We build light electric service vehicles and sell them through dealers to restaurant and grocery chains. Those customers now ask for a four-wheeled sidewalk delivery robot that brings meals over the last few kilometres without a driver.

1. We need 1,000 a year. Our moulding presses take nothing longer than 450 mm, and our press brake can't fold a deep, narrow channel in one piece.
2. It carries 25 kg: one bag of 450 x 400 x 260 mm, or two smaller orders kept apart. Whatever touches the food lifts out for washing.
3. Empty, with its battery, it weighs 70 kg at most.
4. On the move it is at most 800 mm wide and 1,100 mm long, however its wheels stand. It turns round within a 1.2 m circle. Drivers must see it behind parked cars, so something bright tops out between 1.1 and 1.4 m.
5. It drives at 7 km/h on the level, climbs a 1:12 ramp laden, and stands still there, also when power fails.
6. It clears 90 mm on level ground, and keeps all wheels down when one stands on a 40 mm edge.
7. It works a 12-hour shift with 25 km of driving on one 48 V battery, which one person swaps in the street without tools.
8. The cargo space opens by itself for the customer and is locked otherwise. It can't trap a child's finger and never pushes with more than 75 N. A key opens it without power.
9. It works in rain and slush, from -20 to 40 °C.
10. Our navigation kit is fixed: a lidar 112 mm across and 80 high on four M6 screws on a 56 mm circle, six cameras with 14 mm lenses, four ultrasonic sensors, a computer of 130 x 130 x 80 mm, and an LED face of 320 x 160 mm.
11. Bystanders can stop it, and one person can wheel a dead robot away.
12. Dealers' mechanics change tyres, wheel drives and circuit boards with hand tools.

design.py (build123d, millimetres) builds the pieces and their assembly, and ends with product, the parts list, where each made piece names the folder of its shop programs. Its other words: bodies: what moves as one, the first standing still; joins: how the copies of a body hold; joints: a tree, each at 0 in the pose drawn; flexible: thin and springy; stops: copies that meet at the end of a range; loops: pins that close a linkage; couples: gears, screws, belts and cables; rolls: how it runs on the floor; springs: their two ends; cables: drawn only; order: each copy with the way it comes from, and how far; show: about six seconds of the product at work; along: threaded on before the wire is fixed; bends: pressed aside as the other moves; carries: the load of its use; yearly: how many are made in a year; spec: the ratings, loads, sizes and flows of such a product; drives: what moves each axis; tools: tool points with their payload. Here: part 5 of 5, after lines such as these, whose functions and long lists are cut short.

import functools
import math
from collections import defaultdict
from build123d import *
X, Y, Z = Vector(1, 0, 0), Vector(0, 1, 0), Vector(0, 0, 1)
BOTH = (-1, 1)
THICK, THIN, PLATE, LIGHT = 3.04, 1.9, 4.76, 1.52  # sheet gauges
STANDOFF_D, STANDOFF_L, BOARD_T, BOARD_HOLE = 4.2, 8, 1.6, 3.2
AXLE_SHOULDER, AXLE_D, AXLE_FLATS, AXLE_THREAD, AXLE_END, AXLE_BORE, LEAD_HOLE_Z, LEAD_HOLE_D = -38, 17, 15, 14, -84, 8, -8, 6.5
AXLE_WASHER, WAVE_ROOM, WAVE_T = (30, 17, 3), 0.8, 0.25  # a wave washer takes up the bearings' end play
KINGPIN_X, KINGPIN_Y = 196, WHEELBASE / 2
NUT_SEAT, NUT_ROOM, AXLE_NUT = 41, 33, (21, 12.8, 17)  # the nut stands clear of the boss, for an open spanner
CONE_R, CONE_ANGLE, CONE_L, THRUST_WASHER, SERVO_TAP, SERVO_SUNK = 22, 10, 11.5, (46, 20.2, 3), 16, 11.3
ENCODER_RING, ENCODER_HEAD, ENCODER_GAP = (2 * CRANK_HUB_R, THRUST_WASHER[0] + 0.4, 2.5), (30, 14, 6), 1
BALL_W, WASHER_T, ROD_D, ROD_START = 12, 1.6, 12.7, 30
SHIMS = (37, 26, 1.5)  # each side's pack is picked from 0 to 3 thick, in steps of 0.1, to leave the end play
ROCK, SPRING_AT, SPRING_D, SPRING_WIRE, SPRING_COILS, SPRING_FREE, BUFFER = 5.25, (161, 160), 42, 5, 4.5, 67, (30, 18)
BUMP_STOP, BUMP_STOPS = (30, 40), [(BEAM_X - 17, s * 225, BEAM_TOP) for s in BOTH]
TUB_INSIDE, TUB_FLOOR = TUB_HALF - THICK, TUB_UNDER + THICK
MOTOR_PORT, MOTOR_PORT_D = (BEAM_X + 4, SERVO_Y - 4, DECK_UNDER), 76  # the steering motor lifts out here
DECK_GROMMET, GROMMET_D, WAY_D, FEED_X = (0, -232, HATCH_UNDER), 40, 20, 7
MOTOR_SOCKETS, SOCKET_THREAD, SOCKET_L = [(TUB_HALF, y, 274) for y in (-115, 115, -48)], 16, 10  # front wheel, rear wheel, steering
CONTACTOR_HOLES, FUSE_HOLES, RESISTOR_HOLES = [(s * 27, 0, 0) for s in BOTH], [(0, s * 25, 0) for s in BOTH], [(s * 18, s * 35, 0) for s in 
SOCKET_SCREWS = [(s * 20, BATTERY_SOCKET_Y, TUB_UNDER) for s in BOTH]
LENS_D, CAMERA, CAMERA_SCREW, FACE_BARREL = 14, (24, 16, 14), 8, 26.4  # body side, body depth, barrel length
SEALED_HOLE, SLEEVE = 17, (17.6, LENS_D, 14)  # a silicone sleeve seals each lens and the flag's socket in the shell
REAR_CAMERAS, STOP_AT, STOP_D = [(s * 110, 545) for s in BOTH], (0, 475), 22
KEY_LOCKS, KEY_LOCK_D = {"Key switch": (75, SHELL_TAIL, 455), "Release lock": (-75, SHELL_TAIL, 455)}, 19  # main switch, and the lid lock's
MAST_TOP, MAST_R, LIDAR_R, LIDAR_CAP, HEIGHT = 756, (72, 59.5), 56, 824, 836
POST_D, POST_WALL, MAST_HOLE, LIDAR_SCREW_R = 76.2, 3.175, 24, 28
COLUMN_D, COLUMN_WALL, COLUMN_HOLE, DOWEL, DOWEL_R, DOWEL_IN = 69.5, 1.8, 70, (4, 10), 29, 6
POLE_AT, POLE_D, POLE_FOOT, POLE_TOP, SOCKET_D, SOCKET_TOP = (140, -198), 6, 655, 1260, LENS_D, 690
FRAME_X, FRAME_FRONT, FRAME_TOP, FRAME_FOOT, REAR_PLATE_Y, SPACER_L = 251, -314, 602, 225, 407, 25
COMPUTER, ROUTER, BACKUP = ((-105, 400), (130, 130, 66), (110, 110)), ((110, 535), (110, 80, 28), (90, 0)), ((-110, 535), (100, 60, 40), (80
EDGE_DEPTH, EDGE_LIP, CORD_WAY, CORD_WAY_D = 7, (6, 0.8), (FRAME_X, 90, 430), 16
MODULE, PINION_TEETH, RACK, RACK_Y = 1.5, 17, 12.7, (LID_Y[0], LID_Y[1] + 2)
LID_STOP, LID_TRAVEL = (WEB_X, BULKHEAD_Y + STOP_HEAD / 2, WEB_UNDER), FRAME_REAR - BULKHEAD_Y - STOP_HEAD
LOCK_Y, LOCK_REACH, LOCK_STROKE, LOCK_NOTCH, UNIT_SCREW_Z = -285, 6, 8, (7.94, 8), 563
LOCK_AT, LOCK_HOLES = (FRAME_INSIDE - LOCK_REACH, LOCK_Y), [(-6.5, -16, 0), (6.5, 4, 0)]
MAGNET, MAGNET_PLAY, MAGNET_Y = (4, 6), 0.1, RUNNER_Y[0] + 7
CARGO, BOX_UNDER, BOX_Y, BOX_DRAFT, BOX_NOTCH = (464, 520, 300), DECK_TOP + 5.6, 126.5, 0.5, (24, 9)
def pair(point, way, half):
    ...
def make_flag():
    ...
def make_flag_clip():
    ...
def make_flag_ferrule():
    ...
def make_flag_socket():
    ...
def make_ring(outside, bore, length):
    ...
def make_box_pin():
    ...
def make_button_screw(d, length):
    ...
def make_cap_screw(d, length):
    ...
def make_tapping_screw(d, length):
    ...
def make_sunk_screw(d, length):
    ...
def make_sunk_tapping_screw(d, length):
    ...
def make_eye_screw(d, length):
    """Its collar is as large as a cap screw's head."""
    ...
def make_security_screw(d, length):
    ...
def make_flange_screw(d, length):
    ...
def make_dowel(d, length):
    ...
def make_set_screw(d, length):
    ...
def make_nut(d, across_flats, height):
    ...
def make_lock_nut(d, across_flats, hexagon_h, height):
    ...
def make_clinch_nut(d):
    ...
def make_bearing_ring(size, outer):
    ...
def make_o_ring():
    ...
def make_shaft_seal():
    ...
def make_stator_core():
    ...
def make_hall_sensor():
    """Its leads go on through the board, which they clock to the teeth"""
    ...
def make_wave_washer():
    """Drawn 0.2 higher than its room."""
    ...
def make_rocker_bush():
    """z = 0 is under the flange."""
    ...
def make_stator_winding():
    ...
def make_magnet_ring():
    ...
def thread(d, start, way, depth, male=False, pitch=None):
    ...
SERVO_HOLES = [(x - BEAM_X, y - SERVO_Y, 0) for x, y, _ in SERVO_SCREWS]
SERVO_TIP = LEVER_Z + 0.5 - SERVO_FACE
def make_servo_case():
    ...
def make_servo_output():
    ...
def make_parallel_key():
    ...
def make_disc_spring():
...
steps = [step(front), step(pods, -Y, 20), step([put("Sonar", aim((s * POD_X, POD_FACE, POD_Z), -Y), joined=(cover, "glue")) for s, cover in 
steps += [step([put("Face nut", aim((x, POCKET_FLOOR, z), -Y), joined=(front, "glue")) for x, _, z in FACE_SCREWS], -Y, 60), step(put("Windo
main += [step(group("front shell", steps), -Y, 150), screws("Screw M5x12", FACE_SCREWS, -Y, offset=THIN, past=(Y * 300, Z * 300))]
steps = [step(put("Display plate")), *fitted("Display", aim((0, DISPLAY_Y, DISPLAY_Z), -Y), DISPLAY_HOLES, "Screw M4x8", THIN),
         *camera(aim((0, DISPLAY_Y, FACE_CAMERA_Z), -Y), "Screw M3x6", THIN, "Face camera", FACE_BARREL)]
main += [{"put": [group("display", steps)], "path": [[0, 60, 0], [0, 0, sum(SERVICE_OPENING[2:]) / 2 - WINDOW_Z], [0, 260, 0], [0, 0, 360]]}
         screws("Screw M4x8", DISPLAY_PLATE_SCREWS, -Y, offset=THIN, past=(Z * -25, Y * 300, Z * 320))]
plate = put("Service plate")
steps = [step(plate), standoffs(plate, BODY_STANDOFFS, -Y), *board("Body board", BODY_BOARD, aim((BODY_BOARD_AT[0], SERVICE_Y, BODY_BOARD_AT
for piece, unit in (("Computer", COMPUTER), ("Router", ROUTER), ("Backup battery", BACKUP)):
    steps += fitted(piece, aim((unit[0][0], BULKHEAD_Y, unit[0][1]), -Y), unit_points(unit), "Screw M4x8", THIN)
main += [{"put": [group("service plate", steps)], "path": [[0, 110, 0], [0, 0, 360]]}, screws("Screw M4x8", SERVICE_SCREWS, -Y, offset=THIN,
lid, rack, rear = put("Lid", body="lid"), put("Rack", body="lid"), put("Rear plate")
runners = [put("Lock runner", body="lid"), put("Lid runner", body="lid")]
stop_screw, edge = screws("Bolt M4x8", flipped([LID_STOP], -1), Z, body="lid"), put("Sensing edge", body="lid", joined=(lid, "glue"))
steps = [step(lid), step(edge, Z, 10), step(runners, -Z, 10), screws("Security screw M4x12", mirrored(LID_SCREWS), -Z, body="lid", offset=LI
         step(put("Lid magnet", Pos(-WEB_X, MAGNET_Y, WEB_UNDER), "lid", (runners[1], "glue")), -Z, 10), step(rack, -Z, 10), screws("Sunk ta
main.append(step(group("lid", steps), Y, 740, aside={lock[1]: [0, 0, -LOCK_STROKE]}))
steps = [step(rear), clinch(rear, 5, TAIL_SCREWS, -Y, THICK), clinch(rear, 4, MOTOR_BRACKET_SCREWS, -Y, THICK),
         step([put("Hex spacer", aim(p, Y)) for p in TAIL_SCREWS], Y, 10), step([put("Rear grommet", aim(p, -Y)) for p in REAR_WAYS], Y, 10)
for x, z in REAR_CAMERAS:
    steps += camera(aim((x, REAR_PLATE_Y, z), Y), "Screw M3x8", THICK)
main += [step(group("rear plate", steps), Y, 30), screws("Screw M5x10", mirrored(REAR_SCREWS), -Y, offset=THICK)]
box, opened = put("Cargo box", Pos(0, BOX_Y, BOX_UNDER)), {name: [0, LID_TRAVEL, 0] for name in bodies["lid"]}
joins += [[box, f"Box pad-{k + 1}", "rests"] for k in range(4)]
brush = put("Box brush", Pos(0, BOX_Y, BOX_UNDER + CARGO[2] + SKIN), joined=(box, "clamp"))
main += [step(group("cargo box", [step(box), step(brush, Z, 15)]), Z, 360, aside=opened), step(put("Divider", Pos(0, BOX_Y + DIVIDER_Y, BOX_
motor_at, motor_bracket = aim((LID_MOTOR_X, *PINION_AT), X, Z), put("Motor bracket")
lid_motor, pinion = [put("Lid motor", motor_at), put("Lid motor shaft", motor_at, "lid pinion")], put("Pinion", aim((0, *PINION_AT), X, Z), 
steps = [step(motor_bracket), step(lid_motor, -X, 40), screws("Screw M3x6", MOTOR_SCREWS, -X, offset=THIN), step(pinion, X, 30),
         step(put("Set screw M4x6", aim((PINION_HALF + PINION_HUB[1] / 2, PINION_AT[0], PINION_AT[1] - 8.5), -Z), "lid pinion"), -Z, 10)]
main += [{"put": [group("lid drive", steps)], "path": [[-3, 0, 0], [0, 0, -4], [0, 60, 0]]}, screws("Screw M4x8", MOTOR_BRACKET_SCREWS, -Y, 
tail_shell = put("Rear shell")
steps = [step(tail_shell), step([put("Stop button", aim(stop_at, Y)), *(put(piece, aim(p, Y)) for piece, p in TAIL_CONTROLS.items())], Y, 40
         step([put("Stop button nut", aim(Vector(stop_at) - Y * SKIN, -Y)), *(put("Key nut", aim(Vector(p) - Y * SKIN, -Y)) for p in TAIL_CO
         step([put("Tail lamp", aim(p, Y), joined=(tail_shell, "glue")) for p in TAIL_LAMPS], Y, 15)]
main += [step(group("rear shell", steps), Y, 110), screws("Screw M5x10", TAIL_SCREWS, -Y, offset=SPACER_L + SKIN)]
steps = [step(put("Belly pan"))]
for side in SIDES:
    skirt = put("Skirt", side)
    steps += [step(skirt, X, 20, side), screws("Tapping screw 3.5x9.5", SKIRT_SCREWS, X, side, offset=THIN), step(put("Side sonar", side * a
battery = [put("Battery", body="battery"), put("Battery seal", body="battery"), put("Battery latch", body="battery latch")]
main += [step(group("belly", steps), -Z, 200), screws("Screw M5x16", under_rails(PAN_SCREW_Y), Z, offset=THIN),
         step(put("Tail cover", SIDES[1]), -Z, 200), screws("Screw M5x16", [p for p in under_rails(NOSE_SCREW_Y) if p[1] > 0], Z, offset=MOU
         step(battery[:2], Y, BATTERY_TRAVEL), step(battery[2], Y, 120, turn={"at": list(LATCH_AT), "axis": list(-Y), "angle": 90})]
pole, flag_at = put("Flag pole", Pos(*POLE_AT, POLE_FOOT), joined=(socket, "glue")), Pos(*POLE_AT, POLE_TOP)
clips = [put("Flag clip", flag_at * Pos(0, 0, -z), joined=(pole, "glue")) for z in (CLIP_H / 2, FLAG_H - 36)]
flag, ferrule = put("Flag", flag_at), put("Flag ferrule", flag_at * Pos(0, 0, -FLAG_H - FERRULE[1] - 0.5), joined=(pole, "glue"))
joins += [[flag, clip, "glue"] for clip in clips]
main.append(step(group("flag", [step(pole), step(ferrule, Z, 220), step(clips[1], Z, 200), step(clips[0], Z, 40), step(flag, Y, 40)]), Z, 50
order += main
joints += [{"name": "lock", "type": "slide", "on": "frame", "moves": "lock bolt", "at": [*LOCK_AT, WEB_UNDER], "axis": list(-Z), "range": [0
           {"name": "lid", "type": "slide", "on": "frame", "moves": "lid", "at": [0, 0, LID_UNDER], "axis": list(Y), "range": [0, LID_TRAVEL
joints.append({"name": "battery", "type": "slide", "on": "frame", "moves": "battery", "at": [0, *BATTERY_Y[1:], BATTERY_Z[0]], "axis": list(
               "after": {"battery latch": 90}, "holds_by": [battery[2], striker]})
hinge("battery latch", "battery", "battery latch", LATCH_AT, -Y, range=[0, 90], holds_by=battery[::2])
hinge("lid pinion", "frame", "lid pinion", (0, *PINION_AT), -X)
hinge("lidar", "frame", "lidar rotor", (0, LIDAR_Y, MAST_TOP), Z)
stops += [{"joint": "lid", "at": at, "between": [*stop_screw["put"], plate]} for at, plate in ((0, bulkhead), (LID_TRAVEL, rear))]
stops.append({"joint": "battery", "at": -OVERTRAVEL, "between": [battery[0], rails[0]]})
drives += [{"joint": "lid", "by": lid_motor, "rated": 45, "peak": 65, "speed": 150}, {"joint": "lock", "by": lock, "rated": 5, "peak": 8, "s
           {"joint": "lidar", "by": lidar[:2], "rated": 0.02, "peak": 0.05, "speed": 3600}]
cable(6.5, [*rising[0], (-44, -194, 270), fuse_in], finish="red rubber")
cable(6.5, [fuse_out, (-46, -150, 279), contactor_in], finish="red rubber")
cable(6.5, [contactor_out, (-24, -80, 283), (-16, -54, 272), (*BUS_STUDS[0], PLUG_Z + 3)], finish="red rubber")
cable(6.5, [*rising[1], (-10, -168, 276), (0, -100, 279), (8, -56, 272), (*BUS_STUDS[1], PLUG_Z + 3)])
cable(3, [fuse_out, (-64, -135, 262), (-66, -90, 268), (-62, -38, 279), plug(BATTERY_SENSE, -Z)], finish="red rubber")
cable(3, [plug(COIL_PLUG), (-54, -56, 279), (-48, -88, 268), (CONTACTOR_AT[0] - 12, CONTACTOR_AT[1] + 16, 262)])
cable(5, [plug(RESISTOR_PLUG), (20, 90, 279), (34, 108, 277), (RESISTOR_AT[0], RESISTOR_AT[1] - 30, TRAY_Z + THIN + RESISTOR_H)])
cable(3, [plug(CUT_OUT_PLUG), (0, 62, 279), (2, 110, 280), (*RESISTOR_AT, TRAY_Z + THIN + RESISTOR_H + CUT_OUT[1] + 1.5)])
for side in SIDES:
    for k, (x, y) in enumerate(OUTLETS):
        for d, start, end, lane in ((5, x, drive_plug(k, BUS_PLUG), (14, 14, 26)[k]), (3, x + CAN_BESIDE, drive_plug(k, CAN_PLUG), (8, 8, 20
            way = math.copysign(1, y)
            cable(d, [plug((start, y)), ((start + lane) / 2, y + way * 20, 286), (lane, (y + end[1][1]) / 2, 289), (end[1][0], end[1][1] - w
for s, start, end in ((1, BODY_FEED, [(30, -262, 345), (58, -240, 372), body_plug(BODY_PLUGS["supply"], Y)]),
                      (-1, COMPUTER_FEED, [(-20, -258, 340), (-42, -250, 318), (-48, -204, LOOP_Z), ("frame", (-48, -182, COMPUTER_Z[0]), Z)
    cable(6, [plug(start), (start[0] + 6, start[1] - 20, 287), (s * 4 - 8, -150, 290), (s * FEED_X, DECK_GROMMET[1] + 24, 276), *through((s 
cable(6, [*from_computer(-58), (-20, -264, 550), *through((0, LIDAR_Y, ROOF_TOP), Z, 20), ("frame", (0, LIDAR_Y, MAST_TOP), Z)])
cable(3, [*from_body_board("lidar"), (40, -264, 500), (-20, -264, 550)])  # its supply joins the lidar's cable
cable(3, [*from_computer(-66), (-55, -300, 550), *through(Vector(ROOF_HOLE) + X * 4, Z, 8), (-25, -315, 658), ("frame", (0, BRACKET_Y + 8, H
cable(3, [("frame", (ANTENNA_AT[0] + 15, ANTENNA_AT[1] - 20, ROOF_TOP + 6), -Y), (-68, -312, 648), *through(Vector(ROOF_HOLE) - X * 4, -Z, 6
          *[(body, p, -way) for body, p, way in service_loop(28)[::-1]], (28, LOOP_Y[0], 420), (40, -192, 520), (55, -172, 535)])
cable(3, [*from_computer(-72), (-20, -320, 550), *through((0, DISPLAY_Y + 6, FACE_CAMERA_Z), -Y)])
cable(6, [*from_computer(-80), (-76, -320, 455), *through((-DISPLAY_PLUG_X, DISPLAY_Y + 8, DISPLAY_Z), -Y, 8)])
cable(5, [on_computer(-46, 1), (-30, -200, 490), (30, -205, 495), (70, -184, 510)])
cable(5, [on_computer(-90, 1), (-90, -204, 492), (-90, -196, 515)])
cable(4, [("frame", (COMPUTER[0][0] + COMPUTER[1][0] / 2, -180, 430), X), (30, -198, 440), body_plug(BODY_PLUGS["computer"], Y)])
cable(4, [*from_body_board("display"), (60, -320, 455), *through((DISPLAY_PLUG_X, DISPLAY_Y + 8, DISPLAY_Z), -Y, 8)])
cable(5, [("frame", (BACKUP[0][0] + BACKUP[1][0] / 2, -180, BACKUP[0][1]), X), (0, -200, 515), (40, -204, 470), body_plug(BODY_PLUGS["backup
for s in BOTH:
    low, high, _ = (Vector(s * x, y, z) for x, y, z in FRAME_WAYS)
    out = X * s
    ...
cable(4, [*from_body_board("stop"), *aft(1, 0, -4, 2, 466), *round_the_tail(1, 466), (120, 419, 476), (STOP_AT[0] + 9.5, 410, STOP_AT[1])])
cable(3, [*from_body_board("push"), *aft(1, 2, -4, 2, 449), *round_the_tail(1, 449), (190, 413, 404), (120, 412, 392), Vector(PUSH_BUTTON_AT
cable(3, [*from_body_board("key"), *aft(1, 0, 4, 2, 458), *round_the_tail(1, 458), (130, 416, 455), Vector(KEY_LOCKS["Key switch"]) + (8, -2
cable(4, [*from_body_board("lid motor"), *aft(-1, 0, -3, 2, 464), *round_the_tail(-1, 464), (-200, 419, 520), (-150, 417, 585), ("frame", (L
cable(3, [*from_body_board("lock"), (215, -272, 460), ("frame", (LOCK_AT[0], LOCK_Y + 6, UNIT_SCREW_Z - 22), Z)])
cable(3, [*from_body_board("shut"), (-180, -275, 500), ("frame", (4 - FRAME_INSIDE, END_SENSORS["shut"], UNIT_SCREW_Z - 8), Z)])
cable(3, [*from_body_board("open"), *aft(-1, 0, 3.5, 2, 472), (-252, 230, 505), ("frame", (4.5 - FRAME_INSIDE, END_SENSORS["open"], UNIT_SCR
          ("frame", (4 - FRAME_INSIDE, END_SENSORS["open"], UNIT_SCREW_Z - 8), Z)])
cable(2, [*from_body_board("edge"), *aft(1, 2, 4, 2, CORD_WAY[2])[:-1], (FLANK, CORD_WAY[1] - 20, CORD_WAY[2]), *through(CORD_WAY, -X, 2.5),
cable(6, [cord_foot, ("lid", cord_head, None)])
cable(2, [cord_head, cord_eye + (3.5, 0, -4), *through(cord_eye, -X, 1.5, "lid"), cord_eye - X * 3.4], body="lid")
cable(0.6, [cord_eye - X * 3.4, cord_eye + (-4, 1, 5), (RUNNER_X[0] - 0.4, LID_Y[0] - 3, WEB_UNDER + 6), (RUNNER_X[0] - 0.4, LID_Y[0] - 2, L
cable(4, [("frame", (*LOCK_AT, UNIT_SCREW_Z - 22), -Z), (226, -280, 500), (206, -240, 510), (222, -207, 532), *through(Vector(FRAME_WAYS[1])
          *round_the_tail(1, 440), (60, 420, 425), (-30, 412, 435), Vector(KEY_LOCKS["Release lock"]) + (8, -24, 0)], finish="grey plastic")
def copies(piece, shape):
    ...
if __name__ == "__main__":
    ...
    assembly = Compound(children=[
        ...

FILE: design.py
        *copies("Box pin", make_box_pin()),  # Box pin
        *copies("Flag", make_flag()),  # Flag
        *copies("Flag clip", make_flag_clip()),  # Flag clip
        *copies("Flag ferrule", make_flag_ferrule()),  # Flag ferrule
        *copies("Flag socket", make_flag_socket()),  # Flag socket
        *copies("Stator core", make_stator_core()),  # Stator core
        *copies("Stator winding", make_stator_winding()),  # Stator winding
        *copies("Magnet ring", make_magnet_ring()),  # Magnet ring
        *copies("Hall sensor", make_hall_sensor()),  # Hall sensor
        *copies("Bearing 6003 inner ring", make_bearing_ring("6003", False)),  # Bearing 6003 inner ring
        *copies("Bearing 6003 outer ring", make_bearing_ring("6003", True)),  # Bearing 6003 outer ring
        *copies("Bearing 6004 inner ring", make_bearing_ring("6004", False)),  # Bearing 6004 inner ring
        *copies("Bearing 6004 outer ring", make_bearing_ring("6004", True)),  # Bearing 6004 outer ring
        *copies("Bearing 6005 inner ring", make_bearing_ring("6005", False)),  # Bearing 6005 inner ring
        *copies("Bearing 6005 outer ring", make_bearing_ring("6005", True)),  # Bearing 6005 outer ring
        *copies("O-ring", make_o_ring()),  # O-ring
        *copies("Wave washer", make_wave_washer()),  # Wave washer
        *copies("Shaft seal", make_shaft_seal()),  # Shaft seal
        *copies("Steering motor", make_servo_case()),  # Steering motor
        *copies("Steering motor shaft", make_servo_output()),  # Steering motor shaft
        *copies("Thrust washer", make_ring(*THRUST_WASHER)),  # Thrust washer
        *copies("Parallel key", make_parallel_key()),  # Parallel key
        *copies("Disc spring", make_disc_spring()),  # Disc spring
        *copies("Encoder ring", make_ring(*ENCODER_RING)),  # Encoder ring
        *copies("Encoder head", make_encoder_head()),  # Encoder head
        *copies("Shim pack", make_ring(*SHIMS)),  # Shim pack
        *copies("Rod end", make_rod_end()),  # Rod end
        *copies("Rod end ball", make_rod_end_ball()),  # Rod end ball
        *copies("Buffer", make_buffer(*BUFFER)),  # Buffer
        *copies("Bump stop", make_buffer(*BUMP_STOP)),  # Bump stop
        *copies("Rocker bush", make_rocker_bush()),  # Rocker bush
        *copies("Battery", make_battery()),  # Battery
        *copies("Battery latch", make_battery_latch()),  # Battery latch
        *copies("Battery seal", make_battery_seal()),  # Battery seal
        *copies("Battery socket", make_battery_socket()),  # Battery socket
        *copies("Contactor", make_contactor()),  # Contactor
        *copies("Main fuse", make_main_fuse()),  # Main fuse
        *copies("Brake resistor", make_brake_resistor()),  # Brake resistor
        *copies("Computer", make_unit(COMPUTER)),  # Computer
        *copies("Router", make_unit(ROUTER)),  # Router
        *copies("Backup battery", make_unit(BACKUP)),  # Backup battery
        *copies("Antenna", make_disc(50, 14)),  # Antenna
        *copies("Camera", make_camera()),  # Camera
        *copies("Face camera", make_camera(FACE_BARREL)),  # Face camera
        *copies("Lens seal", make_ring(SLEEVE[0], SLEEVE[1] + 0.04, SLEEVE[2])),  # Lens seal
        *copies("Sonar", make_sonar()),  # Sonar
        *copies("Side sonar", make_side_sonar()),  # Side sonar
        *copies("Speaker", make_speaker()),  # Speaker
        *copies("Marker lamp", make_lamp()),  # Marker lamp
        *copies("Tail lamp", make_tail_lamp()),  # Tail lamp
        *copies("Display", make_display()),  # Display
        *copies("Lidar base", make_lidar_base()),  # Lidar base
        *copies("Lidar rotor", make_lidar_rotor()),  # Lidar rotor
        *copies("Lidar window", make_ring(2 * LIDAR_R, 2 * LIDAR_R - 6, LIDAR_CAP - MAST_TOP)),  # Lidar window
        *copies("Lidar cap", make_lidar_cap()),  # Lidar cap
        *copies("Lid motor", make_lid_motor()),  # Lid motor
        *copies("Lid motor shaft", make_lid_motor_shaft()),  # Lid motor shaft
        *copies("Lid lock", make_lock_body()),  # Lid lock
        *copies("Lid lock bolt", make_lock_bolt()),  # Lid lock bolt
        *copies("End sensor", make_end_sensor()),  # End sensor
        *copies("Lid magnet", make_dowel(*MAGNET)),  # Lid magnet
        *copies("Sensing edge", make_sensing_edge()),  # Sensing edge
        *copies("Push button", make_push_button()),  # Push button
        *copies("Stop button", make_stop_button()),  # Stop button
        *copies("Stop button nut", make_nut(STOP_D, 27, 5)),  # Stop button nut
        *copies("Key switch", make_key_lock()),  # Key switch
        *copies("Release lock", make_key_lock()),  # Release lock
        *copies("Key nut", make_nut(KEY_LOCK_D, 22, 3)),  # Key nut
        *copies("Flag pole", make_disc(POLE_D, POLE_TOP - POLE_FOOT)),  # Flag pole
        *copies("Hex spacer", make_hex_spacer()),  # Hex spacer
        *copies("Tray grommet", make_grommet(GROMMET_D, THIN)),  # Tray grommet
        *copies("Deck grommet", make_sealed_grommet(GROMMET_D, LIGHT, [(s * FEED_X, 6) for s in BOTH])),  # Deck grommet
        *copies("Blanking plug", make_sealed_grommet(MOTOR_PORT_D, THICK)),  # Blanking plug
        *copies("Roof grommet", make_sealed_grommet(MAST_HOLE, THIN, [(s * 4, 3) for s in BOTH])),  # Roof grommet
        *copies("Mast grommet", make_sealed_grommet(MAST_HOLE, THIN, [(0, 6)])),  # Mast grommet
        *copies("Frame grommet", make_grommet(WAY_D, THIN)),  # Frame grommet
        *copies("Face grommet", make_sealed_grommet(WAY_D, THIN, [(0, 3)])),  # Face grommet
        *copies("Rear grommet", make_grommet(WAY_D, THICK)),  # Rear grommet
        *copies("Cord grommet", make_sealed_grommet(CORD_WAY_D, THIN, [(0, 2)])),  # Cord grommet
        *copies("Motor plug", make_motor_plug()),  # Motor plug
        *copies("Motor socket", make_motor_socket()),  # Motor socket
        *copies("Socket nut", make_nut(SOCKET_THREAD, 19, 4)),  # Socket nut
        *copies("Lead clip", make_lead_clip()),  # Lead clip
        *copies("Face nut", make_face_nut()),  # Face nut
        *copies("Lid seal", make_lid_seal()),  # Lid seal
        *copies("Wing seal", make_wing_seal()),  # Wing seal
        *copies("Box brush", make_box_brush()),  # Box brush
        *copies("Hump seal", make_hump_seal()),  # Hump seal
        *copies("Axle bush", make_ring(AXLE_BORE, 6.5, 10)),  # Axle bush
        *copies("Lead bush", make_ring(LEAD_HOLE_D, 4.6, 8)),  # Lead bush
        *copies("Box pad", make_foot()),  # Box pad
        *copies("Axle nut", make_lock_nut(AXLE_THREAD, *AXLE_NUT)),  # Axle nut
        *copies("Jam nut M8", make_nut(8, 13, 4)),  # Jam nut M8
        *copies("Washer M8", make_ring(16, 8.4, WASHER_T)),  # Washer M8
        *copies("Washer M16", make_ring(*AXLE_WASHER)),  # Washer M16
        *copies("Clinch nut M4", make_clinch_nut(4)),  # Clinch nut M4
        *copies("Clinch nut M5", make_clinch_nut(5)),  # Clinch nut M5
        *copies("Clinch nut M6", make_clinch_nut(6)),  # Clinch nut M6
        *copies("Standoff M3x8", make_ring(STANDOFF_D, 3, STANDOFF_L)),  # Standoff M3x8
        *copies("Screw M3x6", make_button_screw(3, 6)),  # Screw M3x6
        *copies("Screw M3x8", make_button_screw(3, 8)),  # Screw M3x8
        *copies("Screw M4x8", make_button_screw(4, 8)),  # Screw M4x8
        *copies("Screw M4x10", make_button_screw(4, 10)),  # Screw M4x10
        *copies("Screw M4x12", make_button_screw(4, 12)),  # Screw M4x12
        *copies("Screw M5x8", make_button_screw(5, 8)),  # Screw M5x8
        *copies("Screw M5x10", make_button_screw(5, 10)),  # Screw M5x10
        *copies("Screw M5x12", make_button_screw(5, 12)),  # Screw M5x12
        *copies("Screw M5x16", make_button_screw(5, 16)),  # Screw M5x16
        *copies("Screw M5x25", make_button_screw(5, 25)),  # Screw M5x25
        *copies("Screw M6x12", make_button_screw(6, 12)),  # Screw M6x12
        *copies("Screw M8x20", make_button_screw(8, 20)),  # Screw M8x20
        *copies("Screw M10x25", make_button_screw(10, 25)),  # Screw M10x25
        *copies("Sunk screw M4x12", make_sunk_screw(4, 12)),  # Sunk screw M4x12
        *copies("Sunk screw M5x12", make_sunk_screw(5, 12)),  # Sunk screw M5x12
        *copies("Security screw M4x12", make_security_screw(4, 12)),  # Security screw M4x12
        *copies("Flange screw M4x8", make_flange_screw(4, 8)),  # Flange screw M4x8
        *copies("Eye screw M4x8", make_eye_screw(4, 8)),  # Eye screw M4x8
        *copies("Bolt M4x8", make_cap_screw(4, 8)),  # Bolt M4x8
        *copies("Bolt M6x25", make_cap_screw(6, 25)),  # Bolt M6x25
        *copies("Bolt M6x140", make_cap_screw(6, 140)),  # Bolt M6x140
        *copies("Bolt M8x25", make_cap_screw(8, 25)),  # Bolt M8x25
        *copies("Bolt M8x30", make_cap_screw(8, 30)),  # Bolt M8x30
        *copies("Sunk tapping screw 2.9x13", make_sunk_tapping_screw(2.9, 13)),  # Sunk tapping screw 2.9x13
        *copies("Tapping screw 3.5x9.5", make_tapping_screw(3.5, 9.5)),  # Tapping screw 3.5x9.5
        *copies("Tapping screw 4.2x16", make_tapping_screw(4.2, 16)),  # Tapping screw 4.2x16
        *copies("Set screw M4x6", make_set_screw(4, 6)),  # Set screw M4x6
        *copies("Set screw M6x8", make_set_screw(6, 8)),  # Set screw M6x8
        *copies("Dowel 4x10", make_dowel(*DOWEL)),  # Dowel 4x10
    ])


def made(piece, material, finish):
    return {"folder": piece.lower().replace(" ", "_"), "material": material, "finish": finish}


def bought(what, material, finish, grams, threads=None):
    return {"bought": what, "material": material, "finish": finish, "grams": grams, **({"threads": threads} if threads else {})}


def inside(d, points, way, depth):
    return [thread(d, p, way, depth) for p in points]


WHITE, BLACK, ALLOY, SHEET = "#eeeef4 plastic", "#1c1d20 paint", "aluminium 6061-T6", "aluminium 5052-H32"
PACK = "swappable lithium-ion battery pack 48 V 1300 Wh, 80 A peak, with protection board, thermistor, seal and lockable cam latch"
SERVO = "steering servo 48 V 100 W at 2000 rpm with Hall sensors, planetary gearbox 80:1 on tapered roller bearings for 2400 N and 80 N m, with a socket for an outside encoder"
LIDAR = "lidar, 64 channels, spun by its own motor, 24 V 12 W"
SPIN = math.degrees(math.atan2(KINGPIN_Y, KINGPIN_X))

product = {
    "name": "Four-wheeled sidewalk delivery robot",
    "yearly": 1000,
    "pieces": {
        "Tyre": made("Tyre", "rubber NR", "#26272b rubber"),
        "Hub shell": made("Hub shell", ALLOY, "#3a3b40 paint"),
        "Hub cover": made("Hub cover", ALLOY, BLACK),
        "Hub cap": made("Hub cap", "ASA", "#4a4c54 plastic"),
        "Axle": made("Axle", "alloy steel 42CrMo4", "zinc steel"),
        "Axle cap": made("Axle cap", "TPE", "#1c1d20 rubber"),
        "Stator carrier": made("Stator carrier", ALLOY, "aluminium"),
        "Hall board": made("Hall board", "FR4", "green"),
        "Wheel arm": made("Wheel arm", ALLOY, BLACK),
        "Arm cover A": made("Arm cover A", "ASA", "#1c1d20 plastic"),
        "Arm cover B": made("Arm cover B", "ASA", "#1c1d20 plastic"),
        "Kingpin": made("Kingpin", "steel C45", "blackened steel"),
        "Bearing spacer": made("Bearing spacer", ALLOY, "aluminium"),
        "Inner spacer": made("Inner spacer", ALLOY, "aluminium"),
        "Thrust ring": made("Thrust ring", "stainless steel 303", "stainless steel"),
        "Knuckle A": made("Knuckle A", ALLOY, BLACK),
        "Knuckle B": made("Knuckle B", ALLOY, BLACK),
        "Side beam": made("Side beam", ALLOY, BLACK),
        "Crank": made("Crank", "structural steel S355", "nickel"),
        "Clutch cone": made("Clutch cone", "phosphor bronze", "bronze"),
        "Crank washer": made("Crank washer", "steel C45", "zinc steel"),
        "Stop post": made("Stop post", "steel C45", "zinc steel"),
        "Short rod": made("Short rod", "steel C45", BLACK),
        "Long rod": made("Long rod", "steel C45", BLACK),
        "Spring": made("Spring", "spring steel", BLACK),
        "Cross shaft": made("Cross shaft", "hardened shaft steel", "chrome"),
        "Shaft block": made("Shaft block", ALLOY, "aluminium"),
        "Shaft washer": made("Shaft washer", "structural steel S355", "zinc steel"),
        "Tub half": made("Tub half", SHEET, BLACK),
        "Front wall": made("Front wall", SHEET, BLACK),
        "Rear wall": made("Rear wall", SHEET, BLACK),
        "Tray": made("Tray", SHEET, "aluminium"),
        "Main hatch": made("Main hatch", SHEET, "aluminium"),
        "Front hatch": made("Front hatch", SHEET, "aluminium"),
        "Main hatch gasket": made("Main hatch gasket", "foam", "black foam"),
        "Front hatch gasket": made("Front hatch gasket", "foam", "black foam"),
        "Deck": made("Deck", SHEET, BLACK),
        "Belly pan": made("Belly pan", SHEET, "#3b3e46 paint"),
        "Nose cover": made("Nose cover", "ASA", "#3b3e46 plastic"),
        "Tail cover": made("Tail cover", "ASA", "#3b3e46 plastic"),
        "Battery rail": made("Battery rail", "aluminium 6063-T6", "aluminium"),
        "Latch striker": made("Latch striker", "stainless steel 304", "stainless steel"),
        "Left frame": made("Left frame", SHEET, "aluminium"),
        "Right frame": made("Right frame", SHEET, "aluminium"),
        "Bulkhead": made("Bulkhead", SHEET, "aluminium"),
        "Service plate": made("Service plate", SHEET, "aluminium"),
        "Face plate": made("Face plate", SHEET, "aluminium"),
        "Display plate": made("Display plate", SHEET, "aluminium"),
        "Roof": made("Roof", SHEET, "aluminium"),
        "Rear plate": made("Rear plate", SHEET, "aluminium"),
        "Camera bracket": made("Camera bracket", SHEET, "aluminium"),
        "Motor bracket": made("Motor bracket", SHEET, "aluminium"),
        "Divider": made("Divider", "PP", "#8d9096 plastic"),
        "Drive board": made("Drive board", "FR4", "green"),
        "Power board": made("Power board", "FR4", "green"),
        "Body board": made("Body board", "FR4", "green"),
        "Front shell": made("Front shell", "ASA", WHITE),
        "Left pod": made("Left pod", "ASA", WHITE),
        "Right pod": made("Right pod", "ASA", WHITE),
        "Rear shell": made("Rear shell", "ASA", WHITE),
        "Left panel": made("Left panel", "ASA", WHITE),
        "Right panel": made("Right panel", "ASA", WHITE),
        "Skirt": made("Skirt", "ASA", WHITE),
        "Hump": made("Hump", "ASA", WHITE),
        "Panel boss": made("Panel boss", "ASA", WHITE),
        "Window": made("Window", "PC", "#25272b plastic"),
        "Mast": made("Mast", "ASA", "#a9abb4 plastic"),
        "Mast gasket": made("Mast gasket", "rubber EPDM", "#6b6d73 rubber"),
        "Mast post": made("Mast post", ALLOY, "aluminium"),
        "Mast spacer": made("Mast spacer", ALLOY, "aluminium"),
        "Lid": made("Lid", "ASA", "#3b3e42 plastic"),
        "Lid runner": made("Lid runner", "aluminium 7075-T6", "anodised aluminium"),
        "Lock runner": made("Lock runner", "aluminium 7075-T6", "anodised aluminium"),
        "Left guide": made("Left guide", "acetal (POM)", "black plastic"),
        "Right guide": made("Right guide", "acetal (POM)", "black plastic"),
        "Rack": made("Rack", "acetal (POM)", "black plastic"),
        "Pinion": made("Pinion", "brass C360", "brass"),
        "Cargo box": made("Cargo box", "HDPE", "#8d9096 plastic"),
        "Box pin": made("Box pin", ALLOY, "aluminium"),
        "Flag": made("Flag", "PC", "#ff3c14 plastic"),
        "Flag clip": made("Flag clip", "ASA", "#44464c plastic"),
        "Flag ferrule": made("Flag ferrule", "ASA", "#1c1d20 plastic"),
        "Flag socket": made("Flag socket", ALLOY, BLACK),
        "Stator core": bought("frameless hub motor stator 110 x 28, 27 slots, 3 sensor pockets, 48 V 250 W", "steel", "steel", 830),
        "Stator winding": bought("frameless hub motor stator 110 x 28, 27 slots, 3 sensor pockets, 48 V 250 W", "copper", "copper", 480),
        "Magnet ring": bought("frameless hub motor rotor 124 x 30, 30 magnets", "steel", "nickel", 520),
        "Hall sensor": bought("bipolar Hall latch SS41F, flat TO-92, 4.5 to 24 V", "PBT", "black plastic", 0.15),
        "Bearing 6003 inner ring": {"bought": "BEARING 6003"},
        "Bearing 6003 outer ring": {"bought": "BEARING 6003"},
        "Bearing 6004 inner ring": {"bought": "BEARING 6004"},
        "Bearing 6004 outer ring": {"bought": "BEARING 6004"},
        "Bearing 6005 inner ring": {"bought": "BEARING 6005"},
        "Bearing 6005 outer ring": {"bought": "BEARING 6005"},
        "O-ring": {"bought": "ORING 120x2"},
        "Wave washer": {**bought("wave washer 17.3 x 21.6 x 0.25, 1.6 high when free", "spring steel", "blackened steel", 0.3), "flexible": True},
        "Shaft seal": bought("radial shaft seal 20 x 30 x 5 NBR", "rubber NBR", "black rubber", 4),
        "Steering motor": bought(SERVO, "aluminium", "black paint", 1650, inside(5, SERVO_HOLES, Z, 10)),
        "Steering motor shaft": bought(SERVO, "steel", "steel", 95, inside(6, [(0, 0, SERVO_TIP)], Z, SERVO_TAP)),
        "Thrust washer": bought("hardened thrust washer 20 x 46 x 3", "stainless steel", "stainless steel", 31),
        "Parallel key": bought("parallel key DIN 6885 B 6 x 6 x 12", "steel", "steel", 3.4),
        "Disc spring": bought("disc spring DIN 2093 A 31.5, 2.45 high when free, zinc flake", "spring steel", "zinc steel", 7.8),
        "Encoder ring": bought("coded magnet ring 56 x 46.4 x 2.5 for an off-axis absolute encoder", "steel", "blackened steel", 11),
        "Encoder head": bought("off-axis absolute magnetic encoder head, 14 bits, SSI, 12 V 0.3 W, IP67", "PBT", "black plastic", 12),
        "Shim pack": bought("shim rings DIN 988 26 x 37, picked to fit", "stainless steel", "stainless steel", 6),
        "Rod end": bought("rod end SA8 M8", "steel", "blackened steel", 30, [thread(8, (42, 0, 0), -X, 25, male=True)]),
        "Rod end ball": bought("rod end SA8 M8", "steel", "steel", 9),
        "Buffer": bought("rubber buffer 30 x 18 with M6 stud", "rubber NR", "black rubber", 22, [thread(6, (0, 0, 0), -Z, 6, male=True)]),
        "Bump stop": bought("rubber buffer 30 x 40, 55 Shore A, with M6 stud", "rubber NR", "black rubber", 40, [thread(6, (0, 0, 0), -Z, 6, male=True)]),
        "Rocker bush": bought("flanged plain bearing 25.4 x 32 x 19, self-lubricating fibre-filled polymer", "PA6-GF30", "#3b3e42 plastic", 10),
        "Battery": bought(PACK, "aluminium", "#30343c paint", 7500),
        "Battery latch": bought(PACK, "stainless steel", "stainless steel", 150),
        "Battery seal": bought(PACK, "foam", "black foam", 3),
        "Battery socket": bought("floating blind-mate battery connector 60 V 100 A", "PBT", "black plastic", 70, inside(5, [(x, y, TUB_FLOOR) for x, y, _ in SOCKET_SCREWS], Z, 9)),
        "Contactor": bought("DC contactor 100 A, coil 24 V 3 W", "PBT", "black plastic", 190, inside(4, CONTACTOR_HOLES, Z, 8)),
        "Main fuse": bought("bolt-down MIDI fuse 80 A 58 V in a covered holder", "PA6", "black plastic", 45, inside(4, FUSE_HOLES, Z, 8)),
        "Brake resistor": bought("aluminium-housed brake resistor 3.3 ohm 150 W with a thermal switch that opens at 90 C and is reset by hand", "aluminium", "brass", 182, inside(4, RESISTOR_HOLES, Z, 8)),
        "Computer": bought("embedded GPU computer 12 V 30 W with heat sink and fan", "aluminium", "#30343c paint", 1300, inside(4, unit_points(COMPUTER), Z, 8)),
        "Router": bought("LTE, Wi-Fi and GNSS router 12 V 5 W", "aluminium", "#50607a paint", 290, inside(4, unit_points(ROUTER), Z, 8)),
        "Backup battery": bought("backup battery 12 V 40 Wh, 10 A, with 0.6 A charger, protection board and thermistor", "ABS", "blue plastic", 380, inside(4, unit_points(BACKUP), Z, 8)),
        "Antenna": bought("GNSS and LTE puck antenna, self-adhesive", "ABS", "black plastic", 60),
        "Camera": bought("sealed camera module 12 V 1 W", "aluminium", "black paint", 35, inside(3, CAMERA_HOLES, Z, 6)),
        "Face camera": bought("sealed camera module 12 V 1 W, long lens barrel", "aluminium", "black paint", 38, inside(3, CAMERA_HOLES, Z, 6)),
        "Lens seal": bought("silicone sleeve 14 x 17.6 x 14", "silicone", "black rubber", 1.4),
        "Sonar": bought("ultrasonic sensor 5 V 0.1 W", "PBT", "#eeeef4 plastic", 14),
        "Side sonar": bought("flush ultrasonic sensor 5 V 0.1 W", "PBT", "#eeeef4 plastic", 9),
        "Speaker": bought("enclosed speaker 8 ohm 2 W", "ABS", "black plastic", 90, inside(3, SPEAKER_HOLES, Z, 6)),
        "Marker lamp": bought("LED marker lamp 5 V 1 W", "PC", "#ffffff plastic", 12),
        "Tail lamp": bought("red LED tail lamp with reflex reflector, 5 V 0.5 W, IP67, self-adhesive", "PC", "#c81e14 plastic", 18),
        "Display": bought("LED matrix module P10 320 x 160, 5 V 8 W", "PC", "black plastic", 420, inside(4, DISPLAY_HOLES, Z, 8)),
        "Lidar base": bought(LIDAR, "aluminium", "black paint", 330, inside(6, LIDAR_HOLES, Z, 13.5)),
        "Lidar rotor": bought(LIDAR, "aluminium", "aluminium", 380),
        "Lidar window": bought(LIDAR, "PC", "#0c0c0e plastic", 85),
        "Lidar cap": bought(LIDAR, "aluminium", "aluminium", 110),
        "Lid motor": bought("DC motor 28 mm with planetary gearbox and encoder, 24 V 10 W, 115 rpm, IP65", "steel", "steel", 190, inside(3, pair((0, 0, 0), X, 10), -Z, 6)),
        "Lid motor shaft": bought("DC motor 28 mm with planetary gearbox and encoder, 24 V 10 W, 115 rpm, IP65", "steel", "steel", 10),
        "Lid lock": bought("solenoid bolt 24 V 4 W, spring-thrown, with an eye for a release cable", "steel", "zinc steel", 85, inside(3, LOCK_HOLES, Z, 6)),
        "Lid lock bolt": bought("solenoid bolt 24 V 4 W, spring-thrown, with an eye for a release cable", "steel", "steel", 8),
        "End sensor": bought("Hall switch, 15 mT of either pole, open collector, 5 V 0.05 W, IP67", "PBT", "yellow plastic", 12, inside(3, SENSOR_HOLES, Z, 6)),
        "Lid magnet": {"bought": "MAGNET 4x6"},
        "Sensing edge": bought("miniature safety edge 7 x 5.6 with 8k2 end resistor, self-adhesive, on a coiled cord", "rubber EPDM", "black rubber", 25),
        "Push button": bought("sealed momentary push button 19 mm, 24 V 2 A", "stainless steel", "stainless steel", 25, [thread(KEY_LOCK_D, (0, 0, 0), -Z, 14, male=True, pitch=1)]),
        "Stop button": bought("latching emergency stop button 22 mm, two break contacts, 24 V 3 A", "PA6", "red plastic", 45, [thread(STOP_D, (0, 0, 0), -Z, 16, male=True, pitch=1)]),
        "Stop button nut": bought("panel nut M22x1", "PA6", "black plastic", 3, [thread(STOP_D, (0, 0, 0), Z, 5, pitch=1)]),
        "Key switch": bought("sealed key switch 19 mm, 60 V 1 A", "stainless steel", "stainless steel", 35, [thread(KEY_LOCK_D, (0, 0, 0), -Z, 14, male=True, pitch=1)]),
        "Release lock": bought("emergency release lock 19 mm, whose core pulls a Bowden cable", "stainless steel", "stainless steel", 60, [thread(KEY_LOCK_D, (0, 0, 0), -Z, 14, male=True, pitch=1)]),
        "Key nut": bought("panel nut M19x1", "brass", "nickel", 4, [thread(KEY_LOCK_D, (0, 0, 0), Z, 3, pitch=1)]),
        "Flag pole": bought("pultruded glass-fibre rod 6 mm", "glass fibre", "black plastic", 35),
        "Hex spacer": bought("hex spacer M5 x 25, male and female", "stainless steel", "stainless steel", 15, [thread(5, (0, 0, 0), -Z, 6, male=True), *inside(5, [(0, 0, SPACER_L)], -Z, 10)]),
        "Tray grommet": bought("rubber grommet 40 for 2 mm sheet", "rubber EPDM", "black rubber", 4),
        "Deck grommet": bought("split sealing grommet 40 for two 6 mm leads, IP65", "rubber EPDM", "black rubber", 8),
        "Blanking plug": bought("rubber blanking plug 76 for 3 mm sheet", "rubber EPDM", "black rubber", 16),
        "Roof grommet": bought("split sealing grommet 24 for two 3 mm leads, IP65", "rubber EPDM", "black rubber", 3),
        "Mast grommet": bought("split sealing grommet 24 for a 6 mm lead, IP65", "rubber EPDM", "black rubber", 3),
        "Frame grommet": bought("rubber grommet 20 for 2 mm sheet", "rubber EPDM", "black rubber", 2),
        "Face grommet": bought("split sealing grommet 20 for a 3 mm lead, IP65", "rubber EPDM", "black rubber", 2),
        "Rear grommet": bought("rubber grommet 20 for 3 mm sheet", "rubber EPDM", "black rubber", 2),
        "Cord grommet": bought("split strain-relief grommet 16 for a 2 mm lead", "rubber EPDM", "black rubber", 1),
        "Motor plug": bought("sealed motor plug, 12 poles, 60 V 20 A, keyed, moulded on its lead", "PVC", "black plastic", 8),
        "Motor socket": bought("sealed panel socket M16, 12 poles, 60 V 20 A, with pigtails", "PA6", "black plastic", 14, [thread(SOCKET_THREAD, (0, 0, 0), Z, SOCKET_L, male=True, pitch=1)]),

        "Socket nut": bought("panel nut M16x1", "brass", "nickel", 3, [thread(SOCKET_THREAD, (0, 0, 0), Z, 4, pitch=1)]),
        "Lead clip": bought("P-clip 6.5 for an M4 screw", "PA6", "black plastic", 1),
        "Face nut": bought("bonding nut M5 on a 20 mm plate", "stainless steel", "stainless steel", 4, [thread(5, (0, 0, 0), Z, 6.2)]),
        "Lid seal": bought("self-adhesive seal strip 10 x 4.5, soft EPDM foam", "foam", "black foam", 3),
        "Wing seal": bought("self-adhesive seal strip 10 x 6, soft EPDM foam", "foam", "black foam", 0.8),
        "Box brush": bought("clip-on brush strip, 10 mm pile, closed to a loop", "felt", "black felt", 45),
        "Hump seal": bought("self-adhesive seal strip 10 x 12.5, soft EPDM foam", "foam", "black foam", 15),
        "Axle bush": bought("rubber cable bush 8 x 6.5 x 10", "silicone", "black rubber", 0.2),
        "Lead bush": bought("rubber cable bush 6.5 x 4.6 x 8", "silicone", "black rubber", 0.2),
        "Box pad": {"bought": "FOOT 20x6"},
        "Axle nut": {"bought": "ISO10511 M14x1.5"},
        "Jam nut M8": {"bought": "ISO4035 M8"},
        "Washer M8": {"bought": "ISO7089 M8"},
        "Washer M16": {"bought": "ISO7089 M16"},
        "Clinch nut M4": {"bought": "CLINCH M4"},
        "Clinch nut M5": {"bought": "CLINCH M5"},
        "Clinch nut M6": {"bought": "CLINCH M6"},
        "Standoff M3x8": {"bought": "STANDOFF M3x8"},
        "Screw M3x6": {"bought": "ISO7380 M3x6"},
        "Screw M3x8": {"bought": "ISO7380 M3x8"},
        "Screw M4x8": {"bought": "ISO7380 M4x8"},
        "Screw M4x10": {"bought": "ISO7380 M4x10", "finish": "blackened steel"},
        "Screw M4x12": {"bought": "ISO7380 M4x12", "finish": "blackened steel"},
        "Screw M5x8": {"bought": "ISO7380 M5x8"},
        "Screw M5x10": {"bought": "ISO7380 M5x10"},
        "Screw M5x12": {"bought": "ISO7380 M5x12"},
        "Screw M5x16": {"bought": "ISO7380 M5x16", "finish": "blackened steel"},
        "Screw M5x25": {"bought": "ISO7380 M5x25"},
        "Screw M6x12": {"bought": "ISO7380 M6x12"},
        "Screw M8x20": {"bought": "ISO7380 M8x20", "finish": "blackened steel"},
        "Screw M10x25": {"bought": "ISO7380 M10x25"},
        "Sunk screw M4x12": {"bought": "ISO10642 M4x12", "finish": "blackened steel"},
        "Sunk screw M5x12": {"bought": "ISO10642 M5x12"},
        "Security screw M4x12": bought("tamper-resistant button head screw M4 x 12, pin hex", "stainless steel", "blackened steel", 1.5, [thread(4, (0, 0, 0), -Z, 12, male=True)]),
        "Flange screw M4x8": bought("flanged button head screw M4 x 8, ISO 7380-2, precoated with thread-locker", "steel", "blackened steel", 1.3, [thread(4, (0, 0, 0), -Z, 8, male=True)]),
        "Eye screw M4x8": bought("collared eye screw M4 x 8", "stainless steel", "stainless steel", 2.5, [thread(4, (0, 0, 0), -Z, 8, male=True)]),
        "Bolt M4x8": {"bought": "ISO4762 M4x8"},
        "Bolt M6x25": {"bought": "ISO4762 M6x25"},
        "Bolt M6x140": {"bought": "ISO4762 M6x140"},
        "Bolt M8x25": {"bought": "ISO4762 M8x25", "finish": "blackened steel"},
        "Bolt M8x30": {"bought": "ISO4762 M8x30", "finish": "blackened steel"},
        "Sunk tapping screw 2.9x13": bought("countersunk tapping screw 2.9 x 13, ISO 14586", "stainless steel", "blackened steel", 0.6, [thread(2.9, (0, 0, -1.4), -Z, 11.6, male=True, pitch=-1.1)]),
        "Tapping screw 3.5x9.5": {"bought": "TAPPING 3.5x9.5"},
        "Tapping screw 4.2x16": {"bought": "TAPPING 4.2x16"},
        "Set screw M4x6": {"bought": "ISO4026 M4x6"},
        "Set screw M6x8": {"bought": "ISO4026 M6x8"},
        "Dowel 4x10": {"bought": "ISO2338 4x10"},
    },
    "bodies": dict(bodies),
    "joins": joins,
    "joints": joints,
    "loops": loops,
    "stops": stops,
    "springs": springs,
    "bends": [["Lid seal-1", edge], [brush, lid], *([bumper, deck] for bumper in bump_stops)],
    "couples": [{"follows": "lid pinion", "drive": "lid", "ratio": 360 / (math.pi * MODULE * PINION_TEETH), "between": [pinion, rack]}],
    "rolls": {"along": list(-Y), "wheels": tyres},
    "drives": drives,
    "tools": [{"on": box, "at": [0, BOX_Y, BOX_UNDER + CARGO[2] / 2], "payload_kg": 25}],
    "carries": [{"on": [box], "newtons": 245}],
    "cables": cables,
    "order": order,
    "show": [{"move": {"roll": 600, "lidar": 1800}, "seconds": 1.5},
             {"move": {"left steering": SPIN, "right steering": SPIN, "lidar": 2880}, "seconds": 1},
             {"move": {"lock": LOCK_STROKE}, "seconds": 0.3},
             {"move": {"lid": LID_TRAVEL}, "seconds": 1.5},
             {"move": {"lid": 0}, "seconds": 1},
             {"move": {"lock": 0, "left steering": 0, "right steering": 0}, "seconds": 0.7},
             {"move": {"roll": 0, "lidar": 3960}, "seconds": 1}],
    "spec": {"size": [659, 915, 1298], "grams": 70000, "volts": 48, "run_hours": 12},
}
